Our university flight-control laboratory needs an insect-scale, four-wing flapping micro robot. We use it to study hovering, steering and small payloads indoors. Present flyers of this size break when they touch a wall, or wear out before an experiment ends.

The robot flies in still room air, in a closed enclosure whose door cuts the supply. Cameras track it and a computer outside steers it, so it needs no battery, processor or sensor. Power comes down a light tether from our four amplifier channels, which share one return. We must be able to control roll and pitch; heading may drift. A stand made to suit holds the robot before take-off.

Payloads are instruments on a flat disc, 6 mm across, stuck on top at the centre. Our technicians build and repair the robots at a bench with a microscope.

The maker is a small precision workshop that serves laboratories. It mills, turns, prints, moulds, laser-cuts, coats and solders, and buys from the usual suppliers of metals, plastics, composites, ceramics, motors, bearings, wire and circuit boards.

| Need | Target or limit |
|---|---|
| Volume | 20 robots a year |
| Flying mass without payload | 850 mg at most |
| Payload in hover | 500 mg |
| Circle swept by the wing tips | 65 mm diameter at most |
| Height without tether | 12 mm at most |
| Supply | four channels, 0 to 1,925 V each |
| Flight before any repair | 1,000 s |
| Collision | flies on after meeting a wall at 1 m/s |
| Materials and outside work | 500 euros a robot, tooling included |

# The design

**What hovering asks of each wing**

The limits allow 850 mg, but I aim for 750 mg. With the payload that is 1.25 g × 9.81 = 12.3 mN, or 3.1 mN a wing. The lifted tether comes on top: five wires of 43 gauge copper, about 0.15 g or 1.5 mN a metre. I design for 4 mN, since steering needs a reserve.

The tips may reach 32.5 mm from the centre. A drive and its linkage put the wing root at about 15.3 mm, so 17 mm is the longest wing that fits. I take 14 mm. The stroke axis lies 1.3 mm inside the root, so at the same beat a 17 mm wing has about (18.3/15.3)³ = 1.7 times the inertia, and loads the stroke pivots accordingly.

With 68.8 mm² of wing, a 65° stroke, 330 Hz and an assumed lift coefficient of 1.8:

- Mean square speed at 8.96 mm radius: (2,073 × 0.567 × 0.00896)² / 2 = 55 m²/s².
- Lift: 0.5 × 1.2 × 1.8 × 68.8e-6 × 55 = 4.1 mN.

A 50° stroke would give 4.1 × (50/65)² = 2.4 mN, which is too little.

**Choosing the muscle and the layout**

| Choice | Taken | Rejected, and why |
|---|---|---|
| Drive | rolled dielectric elastomer, one a wing | 4 mm coreless motors: about 0.4 g each, so 1.6 g for four. Piezo ceramic benders: crack at a strain near 0.1 %, and must survive walls |
| Wing pitch | passive hinge | a second roll a wing: 4 × 95 mg more takes 750 mg to 1,130 mg |
| Pivots | bonded flexures | pins: 0.02 mm of play on a 0.65 mm lever is 1.8° at each |
| Plan | four radial modules in a cross | parallel pairs: neighbouring axes need over 16 mm between them for the stroke alone, so a hub over 16 mm wide, against 11 mm here |
| Wing height | hinge near the module's mid-height | hinge at the cage's foot: 8.5 + 5.65 = 14.2 mm, over the limit |

Separate drives let differences in lift steer roll and pitch.

**A roll that works at 1,925 V**

Ten electrodes lie between silicone layers of 0.036 mm. The strip is 0.396 mm thick and about 47.5 mm long, wound four turns on a 2 mm mandrel. The roll is 4.6 mm long, between caps of 5.8 mm.

The field is 1,925 / 0.036 = 53 kV/mm at rest and an estimated 70 at full stretch; the silicone bears 100. Layers of 0.050 mm would halve the force, by (36/50)². Layers of 0.025 mm would pass 100 kV/mm when stretched.

The field presses with 71 kPa on about 14 mm², or 1.0 N. The bonded ends hold part of that back, so I count on 0.6 N blocked.

The roll is also the return spring, at an estimated 1.9 N/mm. Voltage only lengthens it, so the wing rests 15° to one side. The mean force, 0.3 N, stretches it by 0.16 mm and centres the stroke.

**Turning 0.70 mm into 65 degrees**

A slider and rocker with a lever of 0.654 mm does this. The cap moves 0.17 mm inward and 0.53 mm outward from rest.

The wing and its air have about 195 mg mm² of inertia, which asks 0.84 N mm/rad at 330 Hz. The roll's 1.9 N/mm, less about 0.2 for its own moving mass, gives 1.7 × 0.62² = 0.65 through the mean lever, and the bent flexures add an estimated 0.30. The sum, 0.95, puts resonance about 6 % above the beat. At the end of the stroke the torque is 0.84 × 0.567 = 0.48 N mm. The flexures supply 0.30 × 0.567 = 0.17 N mm of it. The lever there is 0.50 mm at worst, so the thrust is 0.31 / 0.50 = 0.6 N; I size the linkage for 0.8 N.

Air drag takes an estimated 0.16 N mm. A flat-topped wave gives about 0.35 N of useful force, and the roll's own loss takes 0.07 N. Over the mean lever of 0.62 mm that leaves 0.28 × 0.62 = 0.17 N mm. The margin is thin, and it needs a silicone with a loss factor of 0.1 or less.

The main flexures are polyimide, 0.075 mm thick and 1.2 mm long at the rocker. Bending strain is thickness × angle / (2 × length):

- Fixed flexure, 32.5°: 1.8 %.
- Outer coupler flexure, 41.6°: 2.3 %.
- Input flexure, 9.1° over 0.3 mm: 2.0 %.

The film yields near 3 %. At 0.4 mm long the fixed flexure would reach 5.3 %. A 0.025 mm film would buckle at 0.15 N, even with rigid clamps.

The coupler slopes by up to 9°, which pushes the cap sideways with 0.8 × sin 9° = 0.13 N. Two guide linkages, at right angles to the main one, hold it straight. Their 0.025 mm films have windows that leave two 0.3 mm straps, so they bend easily but resist sideways motion.

**Letting the air pitch the wing**

The hinge is a strip of 0.025 mm polyimide, 14 mm long and 0.8 mm free. Its stiffness is 2,500 × 14 × 0.025³ / (12 × 0.8) = 0.057 N mm/rad. Inertia of the blade and its air takes off 0.026. An air moment of about 0.024 N mm then pitches it by 0.024 / 0.031 = 0.77 rad, or 44°, at mid stroke. The parts allow for 70° each way.

A 0.4 mm strip would give only 16°. A 0.0125 mm film would fall below the blade's 0.026, and swing the wrong way. Light ribs matter for the same reason, so they are one skin thick beyond their roots.

**Flat sheet instead of moulds**

One 5,000 euro mould would add 250 euros a robot at this volume, half the cost aim. So the structure is cut flat by laser, slotted together and glued. The linkages and wings are stacks of cut cards, pressed on dowels and freed by one cut.

| Pieces | Material | Process and what it asks |
|---|---|---|
| Cage plates, webs, ribs | carbon fibre laminate, 0.16 mm | laser; tabs and slots with 0.1 mm play |
| Hub frames; lug packers | same, 0.3; 0.45 mm | laser |
| Linkage skins and wing-root shims; bridges | same, 0.09; 0.3 and 0.375 mm | laser; skins held in cards |
| Wing spars and frame | same, 0.07 mm | laser; plies laid along the spars or ribs |
| Flexures and hinge | polyimide, 0.025 and 0.075 mm | laser, laminated |
| Membrane | PET, 0.002 mm | laser after bonding |
| Bars, spacer, drive plate | glass-epoxy laminate, 0.13 to 0.3 mm | laser; insulating |
| Caps | carbon fibre laminate, 0.1 mm | laser; conducting |
| Roll | silicone | coated in layers, cut, wound |
| Two connector plates | FR4, 0.4 mm | circuit-board work |

Each cage is 8.4 × 3.0 × 8.5 mm. The caps are wider than the cage, so the roll bulges through a window in each side plate. A 0.3 mm spacer keeps the inner cap 0.13 mm clear of the window's rear edge.

**Live caps and loose wires**

The inner caps and the airframe join the return. The outer caps are live, so glass-epoxy bars carry the motion and keep the carbon leaves glued to the bars 1.0 mm from the caps. Each live lead is 0.1 mm enamelled wire in a free loop, because its cap moves. The tether is soldered to two plates, one on each face of the lower hub frame, and the live pads are potted.

Wire, sheet, adhesives and potting are bought. There are no bearings, screws or sensors.

**Building from the cage outward**

1. Stand the webs and spacer in one side plate, close the cage with the other, and add ribs and packer.
2. Slide the capped roll, with its drive plate on, in through the window, lined up by two jig pins.
3. Pass the bars through the end web into the drive plate.
4. Fit the linkages. Glue the input leaves to the bars last, with the main rocker jigged at 15°; these laps absorb errors in roll length.
5. Glue each wing between its rocker's prongs.
6. Glue the connector plates to the lower hub frame, slide the modules into both frames, solder, and pot.

Repair means cutting glue and potting, unsoldering two leads and fitting a spare module.

**Check against the brief**

| Target | Verdict |
|---|---|
| 20 a year | to be tested: bench hours on the first robots |
| 850 mg | met, about 750 mg: rolls 380, caps and beads 75, carbon cages and hub 120, glass-epoxy parts 75, linkages, wings, wire and potting 60, glue 40 |
| 500 mg payload | to be tested; 16 mN estimated against 12.3, plus 1.5 for each metre of tether lifted |
| 6 mm payload disc | met: it sits on the upper hub's 5.5 mm ring, with 9.6 mm between the cages |
| Roll and pitch control | to be tested |
| 65 mm circle | met, 59 mm |
| 12 mm height | met, 10.1 mm |
| 1,925 V, four channels | met as a supply fit; the rolls' field margin is to be tested |
| 1,000 s | not met yet: at full lift the main fixed flexure reaches 2.8 + 0.5 = 3.3 % strain, and yields near 3 %; once changed, to be tested over 330,000 beats |
| Wall at 1 m/s | to be tested |
| 500 euros | not costed; flat cutting, no moulds and glued joints serve it, but materials and outside work must be priced and summed before release |

Weak spots, all still open:

- Under load the main fixed flexure may reach 2.8 % strain, with about 0.5 more at its corners from twist. That can pass yield at full lift, so before release the flexure must be resized to keep its corners below 3 %, which shifts the resonance and may cost lift. The outer coupler flexure bends further, to 2.3 % before thrust and twist; its loaded strain must be worked out too, and the flexure resized if it passes 3 %. A first module must then be run for life. The model still has the main fixed flexure at its present size, not the resized one.
- Lift is limited by power. Each silicone batch needs its loss measured, and one above 0.1 must be replaced.
- At full stroke a bare live cap comes within 0.59 mm of the cage, or 3.3 kV/mm. Flashover must be tested, with the amplifiers' current limited; if it occurs, the cap needs an insulating coat, which isn't in the model.
- The wing ribs are only 0.15 mm wide; whether the laser's heat spares them is to be tested. If not, they must be wider, and the hinge matched to their inertia.

design.py (build123d, millimetres) builds the pieces and their assembly, and ends with product, the parts list, where each made piece names the folder of its shop programs. Its other words: bodies: what moves as one, the first standing still; joins: how the copies of a body hold; joints: a tree, each at 0 in the pose drawn; loops: pins that close a linkage; springs: their two ends; cables: drawn only; order: each copy with the way it comes from, and how far; show: about six seconds of the product at work; yearly: how many are made in a year; spec: the ratings, loads, sizes and flows of such a product; drives: what moves each axis; tools: tool points with their payload; balances: it walks, flies, swims or balances.

FILE: design.py
"""Four-wing flapping micro robot: four rolled dielectric elastomer actuators, each driving one wing through flexure linkages."""

from dataclasses import dataclass
from math import acos, asin, atan2, ceil, cos, degrees, floor, hypot, pi, radians, sin

from build123d import *


# Sheet stock
CAGE_T, HUB_T = 0.16, 0.3
SKIN_T, WING_T, FILM_T, ADHESIVE_T = 0.09, 0.07, 0.025, 0.012  # layers of the laminates
MAIN_FILM_T = 0.075  # the main linkage's film carries the actuator's thrust
CAP_T, BAR_T, INSULATOR_T, SHIM_T, PACKER_T = 0.1, 0.13, 0.3, 0.09, 0.45
MEMBRANE_T = 0.002
SLOT_PLAY = 0.1
RUNNING_PLAY = 0.2
KERF = 0.05
CORNER_R = 0.1

# Cage. A module's origin is the middle of its outer end: x outward, z up.
CAGE_RADIUS = 13.2
CAGE_L, CAGE_W, CAGE_H = 8.4, 3.0, 8.5
CAGE_INSIDE = CAGE_W - 2 * CAGE_T
CROWN_L, CORNER_Z, SHOULDER_X, WAIST_X = 2.6, 3.8, -7.95, -8.0
WINDOW_X, WINDOW_L, WINDOW_H = -0.9, 6.45, 6.8
LUG_L, NOSE_HOLLOW = 0.25, 0.15
TAB_L, TAB_PITCH = 0.85, 2.6
RAIL_X, RAIL_Z, RAIL_L = -CAGE_L / 2, 3.7, 7.4
BAYS, BAY_PITCH, BAY_L, BAY_W = 3, 2.3, 1.9, 2.0
SHELF_Z, RUNG_W, MAIN_BAY_W, GUIDE_BAY_H = 1.75, 0.4, 2.2, 1.2
RIB_H = CAGE_H / 2 - RAIL_Z - CAGE_T / 2
WEB_H = 2 * RAIL_Z - CAGE_T
END_WEB_X = -RIB_H - CAGE_T / 2
BACK_WEB_X = -7.6

# Hub
MODULE_COUNT = 4
HUB_Z, HUB_SEAT = 2.45, 0.4
RING_D, RING_W, STRUT_W = 5.5, 0.35, 0.3
SEAT_RADIUS = CAGE_RADIUS - CAGE_L
STRUT_RADIUS = (SEAT_RADIUS + CAGE_W / 2) * cos(radians(45))  # a diagonal strut runs from seat corner to seat corner
STRUT_L = (SEAT_RADIUS - CAGE_W / 2) / cos(radians(45))
PLATE_D = 5.2
PLATE_T = 0.4
PAD_RADIUS, PAD_ANGLE = 1.75, 45  # solder pads lie between the spokes
RETURN_HOLE_D = 0.5
POTTING_D, POTTING_T = 5.0, 0.5

# Actuator
ACTUATOR_L, CAP_D = 5.0, 5.8
EAR_L, EAR_W = 0.6, 0.7
ROLL_L = 4.6
DIELECTRIC_T, ELECTRODES = 0.036, 10  # silicone layers, each cured on the last, with a nanotube coat under 30 nm between each two
STRIP_T = (ELECTRODES + 1) * DIELECTRIC_T
MANDREL_D, HALF_TURNS = 2.0, 8
ELECTRODE_MARGIN = 0.4  # solid silicone between a coat's edge and the other pole's end of the roll
ELECTRODE_OVERRUN = 0.5  # a coat runs so far past its own end, and the cut that frees the strip bares its edge
LEADER_L, TRAILER_L = 4.0, 1.0  # the strip's inner and outer end carry no coats
PIN_D, PIN_PITCH = 0.4, 1.2  # two jig pins line up the back web, insulator, caps and drive plate; drawn out, they leave the bore vented
BEAD_T, BEAD_D, BEAD_BORE = (ACTUATOR_L - ROLL_L) / 2, 5.4, 2.0
YOKE_W, YOKE_END_W, YOKE_CURVE = 2.0, 1.7, 1.2
BAR_W, MAIN_BAR_L, GUIDE_BAR_L = 1.15, 1.6, 1.4  # each bar keeps its carbon leaf 1 mm or more from the live cap
INSULATOR_X = BACK_WEB_X + (CAGE_T + INSULATOR_T) / 2
INNER_CAP_X = INSULATOR_X + (INSULATOR_T + CAP_T) / 2
ROLL_X = INNER_CAP_X + (CAP_T + ACTUATOR_L) / 2
OUTER_CAP_X = INNER_CAP_X + CAP_T + ACTUATOR_L
BAR_X = OUTER_CAP_X + CAP_T / 2
DRIVE_PLATE_X = BAR_X + CAGE_T / 2

# Linkages
STROKE, PITCH = 65, 140
# A wing rests at the bias, and the drive's mean force takes it back to the radial line.
BIAS = 15
MAIN_PIVOT_X, GUIDE_PIVOT_X = 0.85, 0.5
FILM_MARGIN = 0.08  # a film is a tongue of its card, narrower than the skins: they bond to each other round it, and the release cut spares its edges
STRAP_W = 0.3  # a window leaves two straps of each guide flexure, which hold the drive sideways: a guide has about 0.06 of the main linkage's stiffness
PRONG_Z, PRONG_L, PRONG_TIP = 0.3, 1.75, 0.1

# Wing. Its origin is the root end of the pitch axis.
WING_ROOT_X = 1.3  # from the stroke axis
WING_DROP = 0.2  # below the actuator's axis
WING_L, WING_CHORD = 14.0, 5.65
HINGE_GAP = 0.8
SPAR_W, VEIN_W = 0.15, 0.15
SPAR_Z = HINGE_GAP / 2 + SPAR_W
SPAR_ROOT_W = 0.2  # the leading spar widens toward the tang, where it carries the hinge's torque
TANG_BACK, TANG_TOP_L, TANG_FOOT_L, TANG_Z = 0.2, 0.8, 1.8, 1.1
SHIM_NOSE_Z = 0.95
VEIN_ANGLE, VEIN_FILLET = 45, 0.45
ROOT_VEIN_W, KNEE, ROOT_VEIN_L = 0.3, (0.15, -1.8), 4.8
VEINS = (((3.85, -SPAR_Z), 6.85), ((10.1, -SPAR_Z), 3.55))  # start, length
TIP_STUB = 0.35
RIB_ROOT_X, RIB_ROOT_Z = 1.0, 1.0  # the ribs are one skin thick below this, but for the first, which is whole to its knee
BAY_Z = WING_CHORD + 0.5  # the bays between the ribs are cut to here, past the trailing edge
WING_SKIN_OFFSET = (FILM_T + WING_T) / 2 + ADHESIVE_T
MEMBRANE_OFFSET = WING_SKIN_OFFSET + (WING_T + MEMBRANE_T) / 2 + ADHESIVE_T

# Ratings
VOLTS, HERTZ = 1925, 330
# The field presses with 71 kPa on 14.5 mm2 of the roll's section, which the caps and the bare first half turn hold against swelling.
# The roll's rate is 1.9 N/mm. Thinned by the full stroke, its layers see 70 kV/mm of the silicone's 100, and stay stable up to 2200 V.
BLOCKED_FORCE = 0.6  # N
HOVER_VOLTS = 1700
WING_LIFT, PRESSURE_X = 0.004, 8.68
WING_INERTIA = 0.055  # N across the wing as the stroke reverses
THRUST = 0.8  # N through the main linkage at that moment, from the roll's spring

LEAD_D = 0.1  # 43 gauge hard copper-silver voice-coil wire, which endures 130 MPa, in multi-coat enamel for 3 kV
LOOP_X, LOOP_Y = -4.7, -8.5  # the bight of a live lead, level with its module's origin
TETHER_Z = 1.2  # the tether hangs straight below this
AXIS_Z = WING_DROP + WING_CHORD  # the wings hang lower than the cages
LOWER_HUB_Z = AXIS_Z - HUB_Z


@dataclass(frozen=True)
class Linkage:
    """A slider and rocker of carbon skins on two films. Its origin is the fixed flexure: x outward, y toward the input leaf."""

    width: float  # along the flexures
    film_t: float
    gap: float  # the free length of the rocker's two flexures
    inner_gap: float  # that of the input leaf's, which bends little
    radius: float  # a flexure's, at rest
    leaf: float  # the fixed one
    input_leaf: float  # the one that laps the bar
    coupler: float  # from flexure to flexure
    cheek: float
    bridge_l: float
    bridge_t: float
    drop: float  # the input leaf runs this far inside the lever's arc (outside, if negative), which evens the strain at the two ends of the stroke

    @property
    def laminate_t(self):
        return self.film_t + 2 * (ADHESIVE_T + SKIN_T)

    @property
    def lever(self):
        return self.bridge_t + self.laminate_t

    @property
    def track(self):
        return self.lever - self.drop

    @property
    def nose(self):
        return self.gap / 2 + self.cheek

    @property
    def coupler_skin(self):
        return self.coupler - (self.gap + self.inner_gap) / 2

    @property
    def film_w(self):
        return self.width - 2 * FILM_MARGIN

    def flexures(self, angle):
        """The coupler's inner and outer flexure, and its slope, with the rocker at that angle."""
        outer = Vector(0, self.lever).rotate(Axis.Z, angle)
        slope = asin((outer.Y - self.track) / self.coupler)
        return Vector(outer.X - self.coupler * cos(slope), self.track), outer, degrees(slope)

    def travel(self, angle):
        """The input leaf's shift from mid stroke."""
        return self.flexures(angle)[0].X - self.flexures(0)[0].X

    def angle(self, travel):
        x = self.flexures(0)[0].X + travel
        reach = hypot(x, self.track)
        return degrees(atan2(-x, self.track) - acos((reach**2 + self.lever**2 - self.coupler**2) / (2 * reach * self.lever)))

    def fixed_line(self, angle):
        """The fixed film's corners: leaf, flexure, cheek."""
        return [Vector(-self.leaf - self.gap / 2, 0), Vector(0, 0), Vector(self.nose - FILM_MARGIN, 0).rotate(Axis.Z, angle)]

    def moving_line(self, angle):
        """The moving film's corners: input leaf, inner flexure, outer flexure, cheek."""
        inner, outer, _ = self.flexures(angle)
        return [inner - Vector(self.input_leaf + self.inner_gap / 2, 0), inner, outer, outer + self.fixed_line(angle)[-1]]


# The main lever gives 1600 rad/m, and tunes the stroke to the wing beat. Long flexures keep its films elastic, and thick film keeps them in line under the actuator's thrust.
MAIN = Linkage(width=1.8, film_t=MAIN_FILM_T, gap=1.2, inner_gap=0.3, radius=3.4, leaf=0.9, input_leaf=0.55, coupler=1.0, cheek=0.45, bridge_l=0.4, bridge_t=0.375, drop=-0.055)  # link lengths
GUIDE = Linkage(width=2.0, film_t=FILM_T, gap=0.4, inner_gap=0.4, radius=0.9, leaf=0.75, input_leaf=0.4, coupler=0.7, cheek=0.35, bridge_l=0.3, bridge_t=HUB_T, drop=0.08)  # link lengths
MAIN_PIVOT_Y = PACKER_T + (MAIN.laminate_t - CAGE_INSIDE) / 2
MAIN_BAR_Y = MAIN_PIVOT_Y + MAIN.track + (MAIN.laminate_t + BAR_T) / 2
GUIDE_PIVOT_Z = SHELF_Z + (CAGE_T + GUIDE.laminate_t) / 2
GUIDE_BAR_Z = GUIDE_PIVOT_Z + GUIDE.track + (GUIDE.laminate_t + BAR_T) / 2

FROM_X, TO_X = (Align.MIN, Align.CENTER), (Align.MAX, Align.CENTER)


def guide_angle(stroke):
    return GUIDE.angle(MAIN.travel(stroke))


GUIDE_BIAS = guide_angle(BIAS)


# Flat pieces lie in XY, with half of their thickness to each side.
def strip(length, width, thickness):
    """A plain rectangle that starts at x = 0."""
    with BuildPart() as piece:
        with BuildSketch():
            Rectangle(length, width, align=FROM_X)
        extrude(amount=thickness / 2, both=True)
    return piece.part


def pin_holes():
    with BuildSketch(mode=Mode.PRIVATE) as holes:
        with GridLocations(PIN_PITCH, 0, 2, 1):
            Circle(PIN_D / 2)
    return holes.sketch


# Cage: twelve parts that make six I-beams, and a packer
def side_plate(lug):
    slot_l, slot_w = TAB_L + SLOT_PLAY, CAGE_T + SLOT_PLAY
    seat_w = HUB_T + SLOT_PLAY
    upper_horn, lower_horn = (-CAGE_L, HUB_Z + seat_w / 2), (-CAGE_L, HUB_Z - seat_w / 2)
    with BuildPart() as plate:
        with BuildSketch():
            with BuildLine():
                Polyline((0, 0), (0, CORNER_Z), (RAIL_X + CROWN_L / 2, CAGE_H / 2), (RAIL_X - CROWN_L / 2, CAGE_H / 2), (SHOULDER_X, CORNER_Z), upper_horn, lower_horn)
                mirror(about=Plane.XZ)
                ThreePointArc(lower_horn, (WAIST_X, 0), (-CAGE_L, -lower_horn[1]))
            make_face()
            if lug:
                Rectangle(LUG_L, MAIN.width, align=FROM_X)
            else:
                with BuildLine():
                    hollow = ThreePointArc((0, SHELF_Z - RUNG_W), (-NOSE_HOLLOW, 0), (0, RUNG_W - SHELF_Z))
                    Line(hollow @ 1, hollow @ 0)
                make_face(mode=Mode.SUBTRACT)
            with Locations((WINDOW_X, 0)):
                Rectangle(WINDOW_L, WINDOW_H, align=TO_X, mode=Mode.SUBTRACT)
            # Slots for the webs' tabs
            with Locations((RAIL_X, 0)), GridLocations(BAY_PITCH, 2 * RAIL_Z, BAYS, 2):
                Rectangle(slot_l, slot_w, mode=Mode.SUBTRACT)
            with Locations((END_WEB_X, 0)), GridLocations(0, TAB_PITCH, 1, BAYS):
                Rectangle(slot_w, slot_l, mode=Mode.SUBTRACT)
            with Locations((BACK_WEB_X, 0)), GridLocations(0, TAB_PITCH, 1, 2):
                Rectangle(slot_w, slot_l, mode=Mode.SUBTRACT)
            # Notches for the ribs and the hub frames
            with Locations((RAIL_X, 0)), GridLocations(BAY_PITCH, CAGE_H, BAYS - 1, 2):
                Rectangle(slot_w, 2 * RIB_H + SLOT_PLAY, mode=Mode.SUBTRACT)
            with GridLocations(0, 2 * SHELF_Z, 1, 2):
                Rectangle(2 * RIB_H + SLOT_PLAY, slot_w, mode=Mode.SUBTRACT)
            with Locations((-CAGE_L, 0)), GridLocations(0, 2 * HUB_Z, 1, 2):
                Rectangle(2 * HUB_SEAT + SLOT_PLAY, seat_w, mode=Mode.SUBTRACT)
        extrude(amount=CAGE_T / 2, both=True)
    return plate.part


def make_lug_side_plate():
    """Its lug carries the main linkage."""
    return side_plate(lug=True)


def make_plain_side_plate():
    return side_plate(lug=False)


def make_rail_web():
    with BuildPart() as web:
        with BuildSketch():
            Rectangle(RAIL_L, CAGE_INSIDE)
            with GridLocations(BAY_PITCH, 0, BAYS, 1):
                Rectangle(TAB_L, CAGE_W)
                Rectangle(BAY_L, BAY_W, mode=Mode.SUBTRACT)
        extrude(amount=CAGE_T / 2, both=True)
    return web.part


def make_end_web():
    """A ladder: one bar passes through each bay."""
    with BuildPart() as web:
        with BuildSketch():
            Rectangle(CAGE_INSIDE, WEB_H)
            with GridLocations(0, TAB_PITCH, 1, BAYS):
                Rectangle(CAGE_W, TAB_L)
            Rectangle(MAIN_BAY_W, 2 * SHELF_Z - RUNG_W, mode=Mode.SUBTRACT)
            with GridLocations(0, 2 * SHELF_Z + RUNG_W + GUIDE_BAY_H, 1, 2):
                Rectangle(GUIDE.width + 2 * RUNNING_PLAY, GUIDE_BAY_H, mode=Mode.SUBTRACT)
        extrude(amount=CAGE_T / 2, both=True)
    return web.part


def make_back_web():
    """Takes the actuator's thrust."""
    with BuildPart() as web:
        with BuildSketch():
            Rectangle(CAGE_INSIDE, WEB_H)
            with GridLocations(0, TAB_PITCH, 1, 2):
                Rectangle(CAGE_W, TAB_L)
            add(pin_holes(), mode=Mode.SUBTRACT)
        extrude(amount=CAGE_T / 2, both=True)
    return web.part


def make_rib():
    """Stands on a rung of a web. The two at the outer end are the guides' shelves."""
    return strip(RIB_H, CAGE_W, CAGE_T)


def make_lug_packer():
    """Stands the main linkage off the lug, so that its coupler is in line with the actuator's thrust."""
    return strip(RIB_H + LUG_L, MAIN.width, PACKER_T)


# Hub
def make_hub_frame():
    with BuildPart() as frame:
        with BuildSketch() as outline:
            with PolarLocations(STRUT_RADIUS, MODULE_COUNT, start_angle=45):
                Rectangle(STRUT_W, STRUT_L + 2 * STRUT_W, align=TO_X)
            with PolarLocations(0, MODULE_COUNT):
                Rectangle(SEAT_RADIUS, STRUT_W, align=FROM_X)
            # Each seat lies in the notches of a cage, and its tongue butts on the back web
            with PolarLocations(SEAT_RADIUS, MODULE_COUNT):
                Rectangle(HUB_SEAT, CAGE_W, align=FROM_X)
                Rectangle(CAGE_L + BACK_WEB_X - CAGE_T / 2, CAGE_INSIDE - SLOT_PLAY, align=FROM_X)
            Circle(RING_D / 2)
            Circle(RING_D / 2 - RING_W, mode=Mode.SUBTRACT)
            fillet([corner for opening in outline.face().inner_wires() if len(opening.edges()) > 1 for corner in opening.vertices()], CORNER_R)
        extrude(amount=HUB_T / 2, both=True)
    return frame.part


def connector_plate():
    with BuildPart() as plate:
        with BuildSketch():
            Circle(PLATE_D / 2)
            Circle(RETURN_HOLE_D / 2, mode=Mode.SUBTRACT)
        extrude(amount=PLATE_T)
    return plate.part


def make_ground_plate():
    """Joins the four inner caps to the tether's return."""
    return connector_plate()


def make_high_voltage_plate():
    """Joins each of the tether's four live wires to an outer cap."""
    return connector_plate()


def make_potting():
    """A drop of neutral-curing (alkoxy) silicone over the live pads: it insulates them, and takes the tether's pull."""
    with BuildPart() as drop:
        with BuildSketch():
            Circle(POTTING_D / 2)
        extrude(amount=POTTING_T)
        fillet(drop.edges().sort_by(Axis.Z)[-1], 0.8 * POTTING_T)
    return drop.part


# Actuator
def strip_radii():
    """The strip's middle radius in each half turn."""
    return [(MANDREL_D + (turn + 1) * STRIP_T) / 2 for turn in range(HALF_TURNS)]


def make_actuator_roll():
    """One cured strip with its ten electrodes, wound wet with the same silicone so that its turns bond. Its outer end is the seam."""
    radii = strip_radii()
    with BuildPart() as roll:
        with BuildSketch():
            for first, side, mode in ((HALF_TURNS - 2, 1, Mode.ADD), (0, -1, Mode.SUBTRACT)):
                with BuildLine():
                    upper = CenterArc((-STRIP_T / 4, 0), radii[first] + side * STRIP_T / 2, 0, 180)
                    lower = CenterArc((STRIP_T / 4, 0), radii[first + 1] + side * STRIP_T / 2, 180, 180)
                    Line(lower @ 1, upper @ 0)
                make_face(mode=mode)
        extrude(amount=ROLL_L)
    return roll.part


def make_contact_bead():
    """Neutral-curing (alkoxy), carbon-filled silicone adhesive: it bonds a cap to the roll's end, and meets the cut edges of that pole's five electrodes."""
    with BuildPart() as bead:
        with BuildSketch(Plane.XZ):
            with BuildLine():
                Polyline((BEAD_D / 2, BEAD_T), (BEAD_BORE / 2, BEAD_T), (BEAD_BORE / 2, 0), (CAP_D / 2, 0))
                RadiusArc((CAP_D / 2, 0), (BEAD_D / 2, BEAD_T), 2 * BEAD_T)
            make_face()
        revolve(axis=Axis.Z)
    return bead.part


def make_cap():
    """An end of the actuator; its lead is tacked to the ear."""
    with BuildPart() as cap:
        with BuildSketch() as outline:
            Circle(CAP_D / 2)
            Rectangle(CAP_D / 2 + EAR_L, EAR_W, align=TO_X)
            fillet(outline.vertices().group_by(Axis.X)[1], CORNER_R)
            add(pin_holes(), mode=Mode.SUBTRACT)
        extrude(amount=CAP_T / 2, both=True)
    return cap.part


def yoke_outline():
    flank = (YOKE_W / 2, CAP_D / 2 - YOKE_CURVE)
    with BuildSketch(mode=Mode.PRIVATE) as outline:
        with BuildLine():
            Line((YOKE_W / 2, 0), flank)
            TangentArc(flank, (YOKE_END_W / 2, CAP_D / 2), tangent=(0, 1))
            Line((YOKE_END_W / 2, CAP_D / 2), (0, CAP_D / 2))
            mirror(about=Plane.XZ)
            mirror(about=Plane.YZ)
        make_face()
        add(pin_holes(), mode=Mode.SUBTRACT)
    return outline.sketch


def make_insulator():
    """Seats the inner cap, clear of the side plates."""
    with BuildPart() as plate:
        extrude(yoke_outline(), amount=INSULATOR_T / 2, both=True)
    return plate.part


def make_drive_plate():
    """An insulator on the live cap; the three insulating bars stand in its slots."""
    slot_l, slot_w = BAR_W + SLOT_PLAY, BAR_T + SLOT_PLAY
    with BuildPart() as plate:
        extrude(yoke_outline(), amount=CAGE_T / 2, both=True)
        with BuildSketch():
            with Locations((MAIN_BAR_Y, 0)):
                Rectangle(slot_w, slot_l)
            with GridLocations(0, 2 * GUIDE_BAR_Z, 1, 2):
                Rectangle(slot_l, slot_w)
        extrude(amount=CAGE_T, both=True, mode=Mode.SUBTRACT)
    return plate.part


def make_main_bar():
    return strip(MAIN_BAR_L, BAR_W, BAR_T)


def make_guide_bar():
    return strip(GUIDE_BAR_L, BAR_W, BAR_T)


# Linkages. Each half is one laminate: its layers are cut as whole cards, pressed on dowels, and freed by one cut.
def film(link, corners, windows=False):
    """Cut flat, and drawn as the bias flexes it."""
    with BuildPart() as piece:
        with BuildSketch():
            with BuildLine():
                FilletPolyline(*corners, radius=link.radius)
            trace(line_width=link.film_t)
        extrude(amount=link.film_w / 2, both=True)
        if windows:
            for before, flexure, after in zip(corners, corners[1:], corners[2:]):
                along = (flexure - before).normalized() + (after - flexure).normalized()
                with BuildSketch(Plane(flexure, x_dir=(0, 0, 1), z_dir=along.rotate(Axis.Z, 90))):
                    RectangleRounded(link.film_w - 2 * STRAP_W, link.gap, CORNER_R)
                extrude(amount=link.gap / 2, both=True, mode=Mode.SUBTRACT)
    return piece.part


def make_main_fixed_film():
    return film(MAIN, MAIN.fixed_line(BIAS))


def make_main_moving_film():
    return film(MAIN, MAIN.moving_line(BIAS))


def make_guide_fixed_film():
    return film(GUIDE, GUIDE.fixed_line(GUIDE_BIAS), windows=True)


def make_guide_moving_film():
    return film(GUIDE, GUIDE.moving_line(GUIDE_BIAS), windows=True)


def make_main_leaf():
    return strip(MAIN.leaf, MAIN.width, SKIN_T)


def make_main_input_leaf():
    return strip(MAIN.input_leaf, MAIN.width, SKIN_T)


def make_main_coupler():
    return strip(MAIN.coupler_skin, MAIN.width, SKIN_T)


def make_main_cheek():
    """A side of the rocker, with the prong that holds the wing."""
    top = MAIN.width / 2
    with BuildPart() as cheek:
        with BuildSketch() as outline:
            Polygon((0, -top), (MAIN.cheek, -top), (MAIN.cheek, PRONG_Z), (PRONG_L, PRONG_Z), (PRONG_L, PRONG_Z + PRONG_TIP), (MAIN.cheek, top), (0, top), align=None)
            fillet(outline.vertices().sort_by_distance((MAIN.cheek, PRONG_Z))[0], CORNER_R)
        extrude(amount=SKIN_T / 2, both=True)
    return cheek.part


def make_main_bridge():
    """Its thickness sets the lever, and so the ratio."""
    return strip(MAIN.bridge_l, MAIN.width, MAIN.bridge_t)


def make_guide_leaf():
    return strip(GUIDE.leaf, GUIDE.width, SKIN_T)


def make_guide_input_leaf():
    return strip(GUIDE.input_leaf, GUIDE.width, SKIN_T)


def make_guide_coupler():
    return strip(GUIDE.coupler_skin, GUIDE.width, SKIN_T)


def make_guide_cheek():
    return strip(GUIDE.cheek, GUIDE.width, SKIN_T)


def make_guide_bridge():
    return strip(GUIDE.bridge_l, GUIDE.width, GUIDE.bridge_t)


# Wing. It is one laminate too, and is freed once the membrane is on.
def make_root_shim():
    """Packs the wing's tang between the prongs."""
    back = MAIN.nose - WING_ROOT_X
    with BuildPart() as shim:
        with BuildSketch():
            Polygon((back, SPAR_Z), (TANG_TOP_L, SPAR_Z), (TANG_TOP_L, SHIM_NOSE_Z), (back, TANG_Z), align=None)
        extrude(amount=SHIM_T / 2, both=True)
    return shim.part


def leading_edge():
    """A strip of the wing's length, with the tang that the prongs hold."""
    with BuildSketch(mode=Mode.PRIVATE) as edge:
        Polygon((-TANG_BACK, SPAR_Z), (0, HINGE_GAP / 2), (WING_L, HINGE_GAP / 2), (WING_L, SPAR_Z), (TANG_FOOT_L, HINGE_GAP / 2 + SPAR_ROOT_W),
                (TANG_TOP_L, TANG_Z), (-TANG_BACK, TANG_Z), align=None)
    return edge.sketch


def along_vein(start, length):
    return Vector(start) + Vector(length, 0).rotate(Axis.Z, -VEIN_ANGLE)


def blade(top):
    """The wing's outline from that height down."""
    root_tip, middle_tip, outer_tip = (along_vein(*vein) for vein in ((KNEE, ROOT_VEIN_L), *VEINS))
    stub = (WING_L, -SPAR_Z - TIP_STUB)
    with BuildSketch(mode=Mode.PRIVATE) as outline:
        with BuildLine():
            Polyline(stub, (WING_L, top), (0, top), (0, -SPAR_Z), KNEE, root_tip)
            ThreePointArc(root_tip, ((root_tip.X + middle_tip.X) / 2, -WING_CHORD), middle_tip)
            ThreePointArc(middle_tip, outer_tip, stub)
        make_face()
    return outline.sketch


def wing_bays():
    """The three openings between the ribs, blended into the lower spar."""
    width = Vector(VEIN_W / sin(radians(VEIN_ANGLE)), 0)
    root, knee, tip = Vector(ROOT_VEIN_W, -SPAR_Z), Vector(KNEE) + width, Vector(WING_L - ROOT_VEIN_W, -SPAR_Z)
    middle, outer = (Vector(start) for start, _ in VEINS)
    stub = Vector(WING_L - VEIN_W, -SPAR_Z - TIP_STUB)

    def foot(start):
        return along_vein(start, (BAY_Z + start.Y) / sin(radians(VEIN_ANGLE)))

    with BuildSketch(mode=Mode.PRIVATE) as bays:
        Polygon(root, knee, foot(knee), foot(middle), middle, align=None)
        Polygon(middle + width, foot(middle + width), foot(outer), outer, align=None)
        Polygon(outer + width, foot(outer + width), (foot(outer + width).X, stub.Y), stub, tip, align=None)
        fillet([bays.vertices().sort_by_distance(corner)[0] for corner in (root, middle, outer, tip)], VEIN_FILLET)
        fillet([bays.vertices().sort_by_distance(corner + width)[0] for corner in (middle, outer)], CORNER_R)
    return bays.sketch


def backing_bay():
    """The one opening of the film and of the plain skin: they back the lower spar and the ribs' roots, and leave the blade light."""
    left, right = -TANG_BACK, WING_L + TANG_BACK
    with BuildSketch(mode=Mode.PRIVATE) as bay:
        add(wing_bays())
        Polygon((left, KNEE[1]), (left, -BAY_Z), (right, -BAY_Z), (right, -RIB_ROOT_Z), (RIB_ROOT_X, -RIB_ROOT_Z), (RIB_ROOT_X, KNEE[1]), align=None)
    return bay.sketch


def make_leading_spar():
    with BuildPart() as spar:
        extrude(leading_edge(), amount=WING_T / 2, both=True)
    return spar.part


def make_hinge_film():
    """The pitch hinge; it runs on as the core of both spars."""
    with BuildPart() as core:
        with BuildSketch():
            add(blade(HINGE_GAP / 2))
            add(leading_edge())
            with Locations((0, SPAR_Z)):
                Rectangle(2 * TANG_FOOT_L, TANG_Z, align=(Align.CENTER, Align.MIN), mode=Mode.SUBTRACT)
            add(backing_bay(), mode=Mode.SUBTRACT)
        extrude(amount=FILM_T / 2, both=True)
    return core.part


def make_lower_spar():
    """The lower spar's plain skin, with the roots of the ribs."""
    with BuildPart() as spar:
        with BuildSketch():
            add(blade(-HINGE_GAP / 2))
            add(backing_bay(), mode=Mode.SUBTRACT)
        extrude(amount=WING_T / 2, both=True)
    return spar.part


def make_wing_frame():
    """The lower spar's other skin, whose three ribs carry the membrane."""
    with BuildPart() as frame:
        with BuildSketch():
            add(blade(-HINGE_GAP / 2))
            add(wing_bays(), mode=Mode.SUBTRACT)
        extrude(amount=WING_T / 2, both=True)
    return frame.part


def make_membrane():
    with BuildPart() as membrane:
        extrude(blade(-HINGE_GAP / 2), amount=MEMBRANE_T / 2, both=True)
    return membrane.part


# Places of the right, rear, left and front module
UPRIGHT, ACROSS = Rot(90, 0, 0), Plane.YZ.location
SIDES = (1, -1)
HANDS = (1, -1, 1, 1)  # the rear module is put together with its lug on the other side
FLIPS = [Rot(90 - 90 * hand, 0, 0) for hand in HANDS]
MODULES = [Rot(0, 0, 360 / MODULE_COUNT * k) * Pos(CAGE_RADIUS, 0, AXIS_Z) for k in range(MODULE_COUNT)]
HANDED = [module * flip for module, flip in zip(MODULES, FLIPS)]
MAINS = [module * Pos(MAIN_PIVOT_X, MAIN_PIVOT_Y, 0) for module in HANDED]
GUIDES = [module * Rot(90 * side, 0, 0) * Pos(GUIDE_PIVOT_X, GUIDE_PIVOT_Z, 0) for module in MODULES for side in SIDES]
WINGS = [main * Rot(0, 0, BIAS) * Pos(WING_ROOT_X, MAIN.lever / 2, 0) * UPRIGHT * flip * Pos(0, -WING_DROP, 0) for main, flip in zip(MAINS, FLIPS)]
RIBS = [*(Pos(RAIL_X + end * BAY_PITCH / 2, 0, side * CAGE_H / 2) * Rot(0, 90 * side, 0) for side in SIDES for end in SIDES), *(Pos(-RIB_H, 0, side * SHELF_Z) for side in SIDES)]
ROLL = Pos(ROLL_X - ROLL_L / 2, 0, 0) * ACROSS
GROUND_PLATE = Pos(0, 0, LOWER_HUB_Z + HUB_T / 2)
HIGH_VOLTAGE_PLATE = Pos(0, 0, LOWER_HUB_Z - HUB_T / 2) * Rot(180, 0, 0)


def skin(link, flexure, angle, start, side):
    """A skin on that side of the film, on a link that turns about that flexure."""
    return Pos(flexure) * Rot(0, 0, angle) * Pos(start, side * (link.laminate_t - SKIN_T) / 2, 0) * UPRIGHT


def leaves(link):
    return [skin(link, Vector(), 0, -link.leaf - link.gap / 2, side) for side in SIDES]


def input_leaves(link, angle):
    return [skin(link, link.flexures(angle)[0], 0, -link.input_leaf - link.inner_gap / 2, side) for side in SIDES]


def couplers(link, angle):
    inner, _, slope = link.flexures(angle)
    return [skin(link, inner, slope, link.inner_gap / 2, side) for side in SIDES]


def cheeks(link, angle):
    return [skin(link, flexure, angle, link.gap / 2, side) for flexure in (Vector(), link.flexures(angle)[1]) for side in SIDES]


def bridge(link, angle):
    return Rot(0, 0, angle) * Pos(link.nose - link.bridge_l, link.lever / 2, 0) * UPRIGHT

if __name__ == "__main__":
    hub_frame, ground_plate, high_voltage_plate, potting = make_hub_frame(), make_ground_plate(), make_high_voltage_plate(), make_potting()
    lug_side_plate, plain_side_plate, lug_packer = make_lug_side_plate(), make_plain_side_plate(), make_lug_packer()
    rail_web, end_web, back_web, rib = make_rail_web(), make_end_web(), make_back_web(), make_rib()
    actuator_roll, insulator, cap, contact_bead = make_actuator_roll(), make_insulator(), make_cap(), make_contact_bead()
    drive_plate, main_bar, guide_bar = make_drive_plate(), make_main_bar(), make_guide_bar()
    main_fixed_film, main_moving_film = make_main_fixed_film(), make_main_moving_film()
    guide_fixed_film, guide_moving_film = make_guide_fixed_film(), make_guide_moving_film()
    main_leaf, main_coupler, main_cheek, main_bridge = make_main_leaf(), make_main_coupler(), make_main_cheek(), make_main_bridge()
    guide_leaf, guide_coupler, guide_cheek, guide_bridge = make_guide_leaf(), make_guide_coupler(), make_guide_cheek(), make_guide_bridge()
    main_input_leaf, guide_input_leaf = make_main_input_leaf(), make_guide_input_leaf()
    root_shim, leading_spar, hinge_film = make_root_shim(), make_leading_spar(), make_hinge_film()
    lower_spar, wing_frame, membrane = make_lower_spar(), make_wing_frame(), make_membrane()

    assembly = Compound(children=[
        *[Pos(0, 0, AXIS_Z - side * HUB_Z) * hub_frame for side in SIDES],  # Hub frame
        GROUND_PLATE * ground_plate,  # Ground plate-1
        HIGH_VOLTAGE_PLATE * high_voltage_plate,  # High voltage plate-1
        HIGH_VOLTAGE_PLATE * Pos(0, 0, PLATE_T) * potting,  # Potting-1
        *[m * Pos(0, (CAGE_T - CAGE_W) / 2, 0) * UPRIGHT * lug_side_plate for m in HANDED],  # Lug side plate
        *[m * Pos(0, (CAGE_W - CAGE_T) / 2, 0) * UPRIGHT * plain_side_plate for m in HANDED],  # Plain side plate
        *[m * Pos(RAIL_X, 0, side * RAIL_Z) * rail_web for m in MODULES for side in SIDES],  # Rail web
        *[m * Pos(END_WEB_X, 0, 0) * ACROSS * end_web for m in MODULES],  # End web
        *[m * Pos(BACK_WEB_X, 0, 0) * ACROSS * back_web for m in MODULES],  # Back web
        *[m * place * rib for m in MODULES for place in RIBS],  # Rib
        *[m * Pos(-RIB_H, (PACKER_T - CAGE_INSIDE) / 2, 0) * UPRIGHT * lug_packer for m in HANDED],  # Lug packer
        *[m * Pos(INSULATOR_X, 0, 0) * ACROSS * insulator for m in MODULES],  # Insulator
        *[m * Pos(x, 0, 0) * ACROSS * cap for m in MODULES for x in (INNER_CAP_X, OUTER_CAP_X)],  # Cap
        *[m * Pos(ROLL_X - side * ACTUATOR_L / 2, 0, 0) * Rot(0, 90 * side, 0) * contact_bead for m in MODULES for side in SIDES],  # Contact bead
        *[m * ROLL * actuator_roll for m in MODULES],  # Actuator roll
        *[m * Pos(DRIVE_PLATE_X, 0, 0) * ACROSS * drive_plate for m in HANDED],  # Drive plate
        *[m * Pos(BAR_X, MAIN_BAR_Y, 0) * UPRIGHT * main_bar for m in HANDED],  # Main bar
        *[m * Pos(BAR_X, 0, side * GUIDE_BAR_Z) * guide_bar for m in MODULES for side in SIDES],  # Guide bar
        *[m * main_fixed_film for m in MAINS],  # Main fixed film
        *[m * main_moving_film for m in MAINS],  # Main moving film
        *[m * place * main_leaf for m in MAINS for place in leaves(MAIN)],  # Main leaf
        *[m * place * main_input_leaf for m in MAINS for place in input_leaves(MAIN, BIAS)],  # Main input leaf
        *[m * place * main_coupler for m in MAINS for place in couplers(MAIN, BIAS)],  # Main coupler
        *[m * place * flip * main_cheek for m, flip in zip(MAINS, FLIPS) for place in cheeks(MAIN, BIAS)],  # Main cheek
        *[m * bridge(MAIN, BIAS) * main_bridge for m in MAINS],  # Main bridge
        *[g * guide_fixed_film for g in GUIDES],  # Guide fixed film
        *[g * guide_moving_film for g in GUIDES],  # Guide moving film
        *[g * place * guide_leaf for g in GUIDES for place in leaves(GUIDE)],  # Guide leaf
        *[g * place * guide_input_leaf for g in GUIDES for place in input_leaves(GUIDE, GUIDE_BIAS)],  # Guide input leaf
        *[g * place * guide_coupler for g in GUIDES for place in couplers(GUIDE, GUIDE_BIAS)],  # Guide coupler
        *[g * place * guide_cheek for g in GUIDES for place in cheeks(GUIDE, GUIDE_BIAS)],  # Guide cheek
        *[g * bridge(GUIDE, GUIDE_BIAS) * guide_bridge for g in GUIDES],  # Guide bridge
        *[w * Pos(0, 0, side * (MAIN.bridge_t - SHIM_T) / 2) * root_shim for w in WINGS for side in SIDES],  # Root shim
        *[w * Pos(0, 0, side * WING_SKIN_OFFSET) * leading_spar for w in WINGS for side in SIDES],  # Leading spar
        *[w * hinge_film for w in WINGS],  # Hinge film
        *[w * Pos(0, 0, WING_SKIN_OFFSET) * lower_spar for w in WINGS],  # Lower spar
        *[w * Pos(0, 0, -WING_SKIN_OFFSET) * wing_frame for w in WINGS],  # Wing frame
        *[w * Pos(0, 0, -MEMBRANE_OFFSET) * membrane for w in WINGS],  # Membrane
    ])


# The product: bodies, bonds, joints, wiring and order of assembly
bodies = {"frame": []}
joins, joints, loops, drives, springs, cables, order = [], [], [], [], [], [], []
OUT, IN, UP, DOWN, SIDEWAYS = (1, 0, 0), (-1, 0, 0), (0, 0, 1), (0, 0, -1), (0, 1, 0)
WIRE = {"d": LEAD_D, "finish": "#7a2a22 plastic"}
SHORTEST = ceil(1000 * (MAIN.travel(STROKE / 2) - MAIN.travel(BIAS))) / 1000  # the actuator's travel from rest
LONGEST = floor(1000 * (MAIN.travel(-STROKE / 2) - MAIN.travel(BIAS))) / 1000


def point(place, x=0, y=0, z=0):
    return [round(v, 4) for v in (place * Pos(x, y, z)).position]


def way(place, direction):
    return [round(v, 4) for v in (place * Pos(direction)).position - place.position]


def copies(name, index, each):
    """The copies of a piece that belong to the module or linkage of that index."""
    return [f"{name}-{index * each + n + 1}" for n in range(each)]


def glue(piece, *others):
    joins.extend([piece, other, "glue"] for other in others)


def put(names, place=None, direction=None, travel=3):
    step = {"put": [names] if isinstance(names, str) else names}
    return step if place is None else {**step, "from": way(place, direction), "travel": travel}


def add_cage(k):
    n, module, handed = k + 1, MODULES[k], HANDED[k]
    sides, webs = [f"Lug side plate-{n}", f"Plain side plate-{n}"], [f"End web-{n}", f"Back web-{n}"]
    rails, ribs = copies("Rail web", k, 2), copies("Rib", k, 6)
    for side in sides:
        glue(side, *rails, *webs)
    glue(f"Lug packer-{n}", sides[0], webs[0])
    # Ribs and hub frames also get a fillet of glue in the side plates' notches
    glue(rails[0], *ribs[:2])
    glue(rails[1], *ribs[2:4])
    glue(webs[0], *ribs[4:])
    glue(webs[1], f"Insulator-{n}", "Hub frame-1", "Hub frame-2")
    order.append({"group": f"cage {n}", "steps": [
        put(sides[0]), put(rails, handed, SIDEWAYS, 4), put(webs, handed, SIDEWAYS, 4), put(f"Insulator-{n}", handed, SIDEWAYS, 4), put(sides[1], handed, SIDEWAYS),
        put(ribs[:2], module, UP), put(ribs[2:4], module, DOWN), put(ribs[4:], module, OUT), put(f"Lug packer-{n}", module, OUT)]})


def add_actuator(k):
    """Voltage lengthens the roll, and its own spring draws it back; it needs no preload, since both ends are bonded."""
    n, module = k + 1, MODULES[k]
    roll, plate, caps, beads = f"Actuator roll-{n}", f"Drive plate-{n}", copies("Cap", k, 2), copies("Contact bead", k, 2)
    bars = [f"Main bar-{n}", *copies("Guide bar", k, 2)]
    bodies[f"drive {n}"] = [caps[1], beads[1], plate, *bars]
    for bead, cap in zip(beads, caps):
        glue(bead, roll, cap)
    glue(caps[0], f"Insulator-{n}")
    glue(plate, caps[1], *bars)
    joints.append({"name": f"actuator {n}", "type": "slide", "on": "frame", "moves": f"drive {n}", "at": point(module, ROLL_X), "axis": way(module, OUT),
                   "range": [SHORTEST, LONGEST], "flexes": roll})
    drives.append({"joint": f"actuator {n}", "by": [roll, beads[1]], "rated": round(BLOCKED_FORCE * (HOVER_VOLTS / VOLTS) ** 2, 2), "peak": BLOCKED_FORCE,
                   "speed": round(pi * HERTZ * (LONGEST - SHORTEST), -1)})
    springs.append({"copy": roll, "from": ["frame", point(module, ROLL_X - ROLL_L / 2)], "to": [f"drive {n}", point(module, ROLL_X + ROLL_L / 2)]})
    order.append({"group": f"actuator {n}", "steps": [
        put(roll), {"put": beads, "in_place": "poured"}, put(caps[0], module, IN), put(caps[1], module, OUT), put(plate, module, OUT)]})


def add_linkage(name, kind, link, place, angle, index, drive, seat, bar):
    """seat and bar are what the fixed leaf and the input leaf are glued to."""
    fixed_film, moving_film, block = (f"{kind} {piece}-{index + 1}" for piece in ("fixed film", "moving film", "bridge"))
    leaf, input_leaf, coupler = (copies(f"{kind} {piece}", index, 2) for piece in ("leaf", "input leaf", "coupler"))
    cheek = copies(f"{kind} cheek", index, 4)
    bodies[drive] += [*input_leaf, moving_film]
    bodies[f"{name} rocker"] = [*cheek, block]
    bodies[f"{name} coupler"] = coupler

    inner, outer, _ = link.flexures(angle)
    axis, edge = way(place, UP), (link.film_w - STRAP_W) / 2
    low, high = (link.angle(MAIN.travel(end * STROKE / 2)) - angle for end in (-1, 1))
    joints.append({"name": name, "type": "hinge", "on": "frame", "moves": f"{name} rocker", "at": point(place, z=edge), "axis": axis,
                   "range": [round(low, 2), round(high, 2)], "flexes": fixed_film})
    joints.append({"name": f"{name} coupler", "type": "hinge", "on": f"{name} rocker", "moves": f"{name} coupler", "at": point(place, outer.X, outer.Y, edge), "axis": axis, "flexes": moving_film})
    loops.append({"between": [f"{name} coupler", drive], "at": point(place, inner.X, inner.Y, edge), "axis": axis})  # the third flexure, bonded to both and with no pin

    # The skins of each side are still one card when they go on, and dowels hold it in register with the film
    for core, pairs in ((fixed_film, (leaf, cheek[:2])), (moving_film, (input_leaf, coupler, cheek[2:]))):
        for first, second in pairs:
            glue(core, first, second)
            glue(first, second)
        steps = [put(core)]
        for side, skins in zip(SIDES, zip(*pairs)):
            card = f"{skins[0]} card"
            order.append({"group": card, "steps": [put(skins[0]), *(put(piece, place, OUT) for piece in skins[1:])]})
            steps.append(put(f"@{card}", place, (0, side, 0)))
        order.append({"group": f"{core} laminate", "steps": steps})
    glue(block, cheek[0], cheek[3])
    glue(leaf[1], seat)
    glue(input_leaf[0], bar)
    order.append({"group": f"{name} linkage", "steps": [put(f"@{fixed_film} laminate"), put(block, place, SIDEWAYS), put(f"@{moving_film} laminate", place, SIDEWAYS)]})


def add_linkages(k):
    n = k + 1
    add_linkage(f"stroke {n}", "Main", MAIN, MAINS[k], BIAS, k, f"drive {n}", f"Lug packer-{n}", f"Main bar-{n}")
    for g, level, shelf in zip((2 * k, 2 * k + 1), ("upper", "lower"), copies("Rib", k, 6)[4:]):
        add_linkage(f"{level} guide {n}", "Guide", GUIDE, GUIDES[g], GUIDE_BIAS, g, f"drive {n}", shelf, f"Guide bar-{g + 1}")


def add_wing(k):
    n, wing = k + 1, WINGS[k]
    hinge, spars, shims, frames = f"Hinge film-{n}", copies("Leading spar", k, 2), copies("Root shim", k, 2), [f"Lower spar-{n}", f"Wing frame-{n}"]
    bodies[f"stroke {n} rocker"] += [*spars, *shims]
    bodies[f"wing {n}"] = [hinge, *frames, f"Membrane-{n}"]
    glue(hinge, *spars, *frames)
    glue(*spars)  # at the tang, where the film is cut away
    glue(frames[1], f"Membrane-{n}")
    for shim, spar, prong in zip(shims, spars, copies("Main cheek", k, 4)[::3 * HANDS[k]]):
        glue(shim, spar, prong)
    joints.append({"name": f"pitch {n}", "type": "hinge", "on": f"stroke {n} rocker", "moves": f"wing {n}", "at": point(wing, WING_L / 2), "axis": way(wing, OUT),
                   "range": [-PITCH / 2, PITCH / 2], "flexes": hinge, "holds_by": "load"})
    order.append({"group": f"wing {n}", "steps": [
        put(hinge), put([spars[0], frames[0]], wing, UP), put([spars[1], frames[1]], wing, DOWN), put(f"Membrane-{n}", wing, DOWN), put(shims[0], wing, UP), put(shims[1], wing, DOWN)]})


def add_leads(k):
    """Each lead is bedded in a contact bead, and is tacked to the cap's ear."""
    module, ear, flank = MODULES[k], -CAP_D / 2 - EAR_L / 2, CAGE_W / 2 + 1.5 * LEAD_D
    inner_bead, outer_bead = (ROLL_X - side * (ACTUATOR_L - BEAD_T) / 2 for side in SIDES)
    diagonal = Rot(0, 0, 360 / MODULE_COUNT * k - PAD_ANGLE) * Pos(0, 0, LOWER_HUB_Z)
    on_strut = HUB_T / 2 + LEAD_D

    def from_bead(body, x):
        return [body, point(module, x, -BEAD_D / 2, EAR_W / 2), way(module, (0, -1, 0))]

    def to_pad(side):
        """The ground plate lies on top of the lower hub frame, and the high voltage plate under it."""
        return [["frame", point(diagonal, PLATE_D / 2, 0, side * (HUB_T / 2 + PLATE_T + 2 * LEAD_D)), way(diagonal, IN)],
                ["frame", point(diagonal, PAD_RADIUS, 0, side * (HUB_T / 2 + PLATE_T)), way(diagonal, (-2, 0, -side))]]

    cables.append({**WIRE, "through": [
        from_bead("frame", inner_bead),
        ["frame", point(module, inner_bead, ear, -EAR_W / 4), way(module, DOWN)],
        ["frame", point(module, BACK_WEB_X, -flank - EAR_L, -SHELF_Z), way(module, (-2, 2, -1))],
        ["frame", point(module, -CAGE_L - STRUT_W, -CAGE_W / 2, on_strut - HUB_Z), way(module, IN)],
        ["frame", point(diagonal, STRUT_RADIUS, 3 * STRUT_W, on_strut), way(module, (-1, -1, 0))],
        *to_pad(1)]})
    # The live lead hangs free for 16 mm from the ear to the potting, and touches no carbon: 80 MPa at full stroke, first mode at 520 Hz
    cables.append({**WIRE, "through": [
        from_bead(f"drive {k + 1}", outer_bead),
        [f"drive {k + 1}", point(module, outer_bead, -CAP_D / 2 - EAR_L, EAR_W / 2), way(module, (0, -1, 0))],
        ["frame", point(module, LOOP_X, LOOP_Y), way(module, (-2, 0, -1))],
        ["frame", point(diagonal, STRUT_RADIUS, 0, -HUB_T / 2 - PLATE_T), way(diagonal, (-4, 0, -1))],
        *to_pad(-1)]})


def add_strap():
    """Bonds the carbon airframe to the return: soldered to a ground pad, and set in conductive adhesive on a spoke."""
    pad = Rot(0, 0, PAD_ANGLE) * GROUND_PLATE
    cables.append({**WIRE, "through": [
        ["frame", point(pad, PAD_RADIUS, 0, PLATE_T), way(pad, (1, -2, 1))],
        ["frame", point(GROUND_PLATE, PLATE_D / 2, 0, PLATE_T + 2 * LEAD_D), OUT],
        ["frame", point(GROUND_PLATE, (RING_D / 2 + SEAT_RADIUS) / 2), (2, 0, -1)]]})


def add_tether():
    """Four live wires and the return leave the potting together; they run on to the amplifiers, but are drawn only to the floor"""
    plate_face = HUB_T / 2 + PLATE_T
    for k in range(MODULE_COUNT):
        pad = Rot(0, 0, 360 / MODULE_COUNT * k - PAD_ANGLE)
        cables.append({**WIRE, "through": [
            ["frame", point(pad, PAD_RADIUS, 0, LOWER_HUB_Z - plate_face), way(pad, (-2, 0, -1))],
            *(["frame", point(pad, 1.2 * LEAD_D, 0, z), DOWN] for z in (LOWER_HUB_Z - plate_face - POTTING_T - LEAD_D, TETHER_Z, LEAD_D))]})
    cables.append({**WIRE, "through": [["frame", point(Pos(), z=z), DOWN] for z in (LOWER_HUB_Z + plate_face, TETHER_Z, LEAD_D)]})


for k, module in enumerate(MODULES):
    for add_part in (add_cage, add_actuator, add_linkages, add_wing, add_leads):
        add_part(k)
    n = k + 1
    # The actuator is fast before the linkages go on: their laps on the bars, glued last, take up 0.2 mm either way of its length
    order.append({"group": f"module {n}", "steps": [
        put(f"@cage {n}"), put(f"@actuator {n}", module, (0, -1, 0), 7), put([f"Main bar-{n}", *copies("Guide bar", k, 2)], module, OUT),
        *(put(f"@{name} {n} linkage", module, OUT) for name in ("stroke", "upper guide", "lower guide")), put(f"@wing {n}", WINGS[k], OUT)]})

add_strap()
add_tether()
glue("Hub frame-1", "Ground plate-1", "High voltage plate-1")
glue("High voltage plate-1", "Potting-1")
order += [
    put("Hub frame-1"), put("Ground plate-1", GROUND_PLATE, UP), put("High voltage plate-1", HIGH_VOLTAGE_PLATE, UP),
    put("@module 1", MODULES[0], OUT, 5), put("Hub frame-2", MODULES[0], IN, 12),
    *(put(f"@module {k + 1}", MODULES[k], OUT, 5) for k in range(1, MODULE_COUNT)),
    {"put": ["Potting-1"], "in_place": "poured"},  # once the wires are soldered
]


def quarter_beat(part, pitch):
    """All actuators go to that part of their travel, while the air pitches the wings."""
    move = {}
    for k, hand in enumerate(HANDS):
        move |= {f"actuator {k + 1}": round(SHORTEST + part * (LONGEST - SHORTEST), 3), f"pitch {k + 1}": hand * pitch}
    return {"move": move, "seconds": 0.5, "steady": True}


# "stock" is the sheet that is bought or cast for the piece, and no other will do: a softer spar would resonate at the wing beat.
CARBON = {"material": "carbon fibre laminate", "stock": "high-modulus carbon fibre sheet, cross-plied 0/90/0, 160 GPa, conductive", "finish": "#17161a plastic"}
WING_CARBON = {**CARBON, "stock": "high-modulus carbon fibre sheet, plies 0/45/0, 160 GPa along the spars, middle ply along the ribs"}
RIB_CARBON = {**CARBON, "stock": "high-modulus carbon fibre sheet, plies 45/0/45, 160 GPa along the ribs, middle ply along the spar"}
GLASS = {"material": "glass-epoxy laminate", "stock": "unclad FR4 glass-epoxy sheet, insulating, 20 kV/mm", "finish": "#cfc8b0 plastic"}
BLACK_GLASS = {**GLASS, "finish": "#232326 plastic"}
POLYIMIDE = {"material": "polyimide", "stock": "polyimide film, type HN, 2.5 GPa", "finish": "#d0901f plastic", "flexible": True}
THICK_POLYIMIDE = {**POLYIMIDE, "stock": "polyimide film, type HN, 2.5 GPa, gauged to within 0.003 of its thickness", "finish": "#6b3410 plastic"}  # the same film is dark brown at this thickness
STOCK = {
    **dict.fromkeys(["Hub frame", "Lug side plate", "Plain side plate", "Rail web", "End web", "Back web", "Rib", "Lug packer", "Cap", "Root shim"], CARBON),
    **dict.fromkeys(["Main leaf", "Main input leaf", "Main coupler", "Main cheek", "Main bridge"], CARBON),
    **dict.fromkeys(["Guide leaf", "Guide input leaf", "Guide coupler", "Guide cheek", "Guide bridge"], CARBON),
    "Leading spar": WING_CARBON,
    "Wing frame": RIB_CARBON,
    **dict.fromkeys(["Main bar", "Guide bar"], GLASS),
    **dict.fromkeys(["Insulator", "Drive plate"], BLACK_GLASS),
    **dict.fromkeys(["Main fixed film", "Main moving film"], THICK_POLYIMIDE),
    **dict.fromkeys(["Guide fixed film", "Guide moving film", "Hinge film"], POLYIMIDE),
    **dict.fromkeys(["Ground plate", "High voltage plate"], {"material": "FR4", "finish": "black"}),
    "Actuator roll": {"material": "silicone", "stock": "spin-coated silicone, 0.4 MPa, 100 kV/mm, loss factor 0.1 at most, with ten buried nanotube electrodes", "finish": "#423d4a plastic", "flexible": True},
    "Membrane": {"material": "PET", "stock": "polyester capacitor film", "finish": "clear"},
    "Lower spar": WING_CARBON,
}

product = {
    "name": "Four-wing flapping micro robot",
    "yearly": 20,
    "pieces": {
        **{name: {"folder": name.lower().replace(" ", "_"), **stock} for name, stock in STOCK.items()},
        "Contact bead": {"bought": "conductive carbon-filled silicone adhesive, neutral-curing, dispensed", "material": "silicone", "finish": "#1c1c20 plastic", "grams": 0.005},
        "Potting": {"bought": "silicone potting compound 20 kV/mm, neutral-curing, dispensed", "material": "silicone", "finish": "#1c1c20 plastic", "grams": 0.01},
    },
    "bodies": bodies,
    "joins": joins,
    "joints": joints,
    "loops": loops,
    "drives": drives,
    "springs": springs,
    # Four rails, each from an amplifier off the robot: up to 1925 V at 330 Hz, shaped to make the force a sine, flat-topped for full lift; 3.9 mA peak into 1.3 nF.
    # Each channel's swing and offset are trimmed to centre the stroke on the radial line, and to keep it within 65 degrees.
    # Rail n: tether wire n, pad n of the high voltage plate, live lead, outer contact bead, the five live electrodes of roll n.
    # Return: the five ground electrodes, inner contact bead, ground lead, ground plate, tether return; a strap joins the airframe to it.
    # The outer caps and beads are live and bare, with 0.6 mm of air to the cage at full stroke: the amplifiers limit the current
    # and bleed the rolls, and their inhibit input, wired to the flight enclosure's door, is the stop.
    # The robot has no brake, encoder, sensor or fan.
    "cables": cables,
    "tools": [{"on": "Hub frame-2", "at": [0, 0, AXIS_Z + HUB_Z], "payload_kg": 0.0005}],  # a payload is glued on the upper ring
    "order": order,
    "show": [quarter_beat(0.5, PITCH / 2), quarter_beat(1, 0), quarter_beat(0.5, -PITCH / 2), quarter_beat(0, 0)] * 3,
    "balances": True,
    "spec": {
        "grams": 0.75,
        "volts": VOLTS,
        "loads": [
            *({"joint": f"actuator {k + 1}", "newtons": THRUST} for k in range(MODULE_COUNT)),
            *({"on": f"Leading spar-{2 * k + 1}", "newtons": WING_LIFT, "way": UP, "at": point(wing, PRESSURE_X, SPAR_Z)} for k, wing in enumerate(WINGS)),
            *({"on": f"Leading spar-{2 * k + 1}", "newtons": WING_INERTIA, "way": way(wing, UP), "at": point(wing, PRESSURE_X, SPAR_Z)} for k, wing in enumerate(WINGS)),
        ],
    },
}
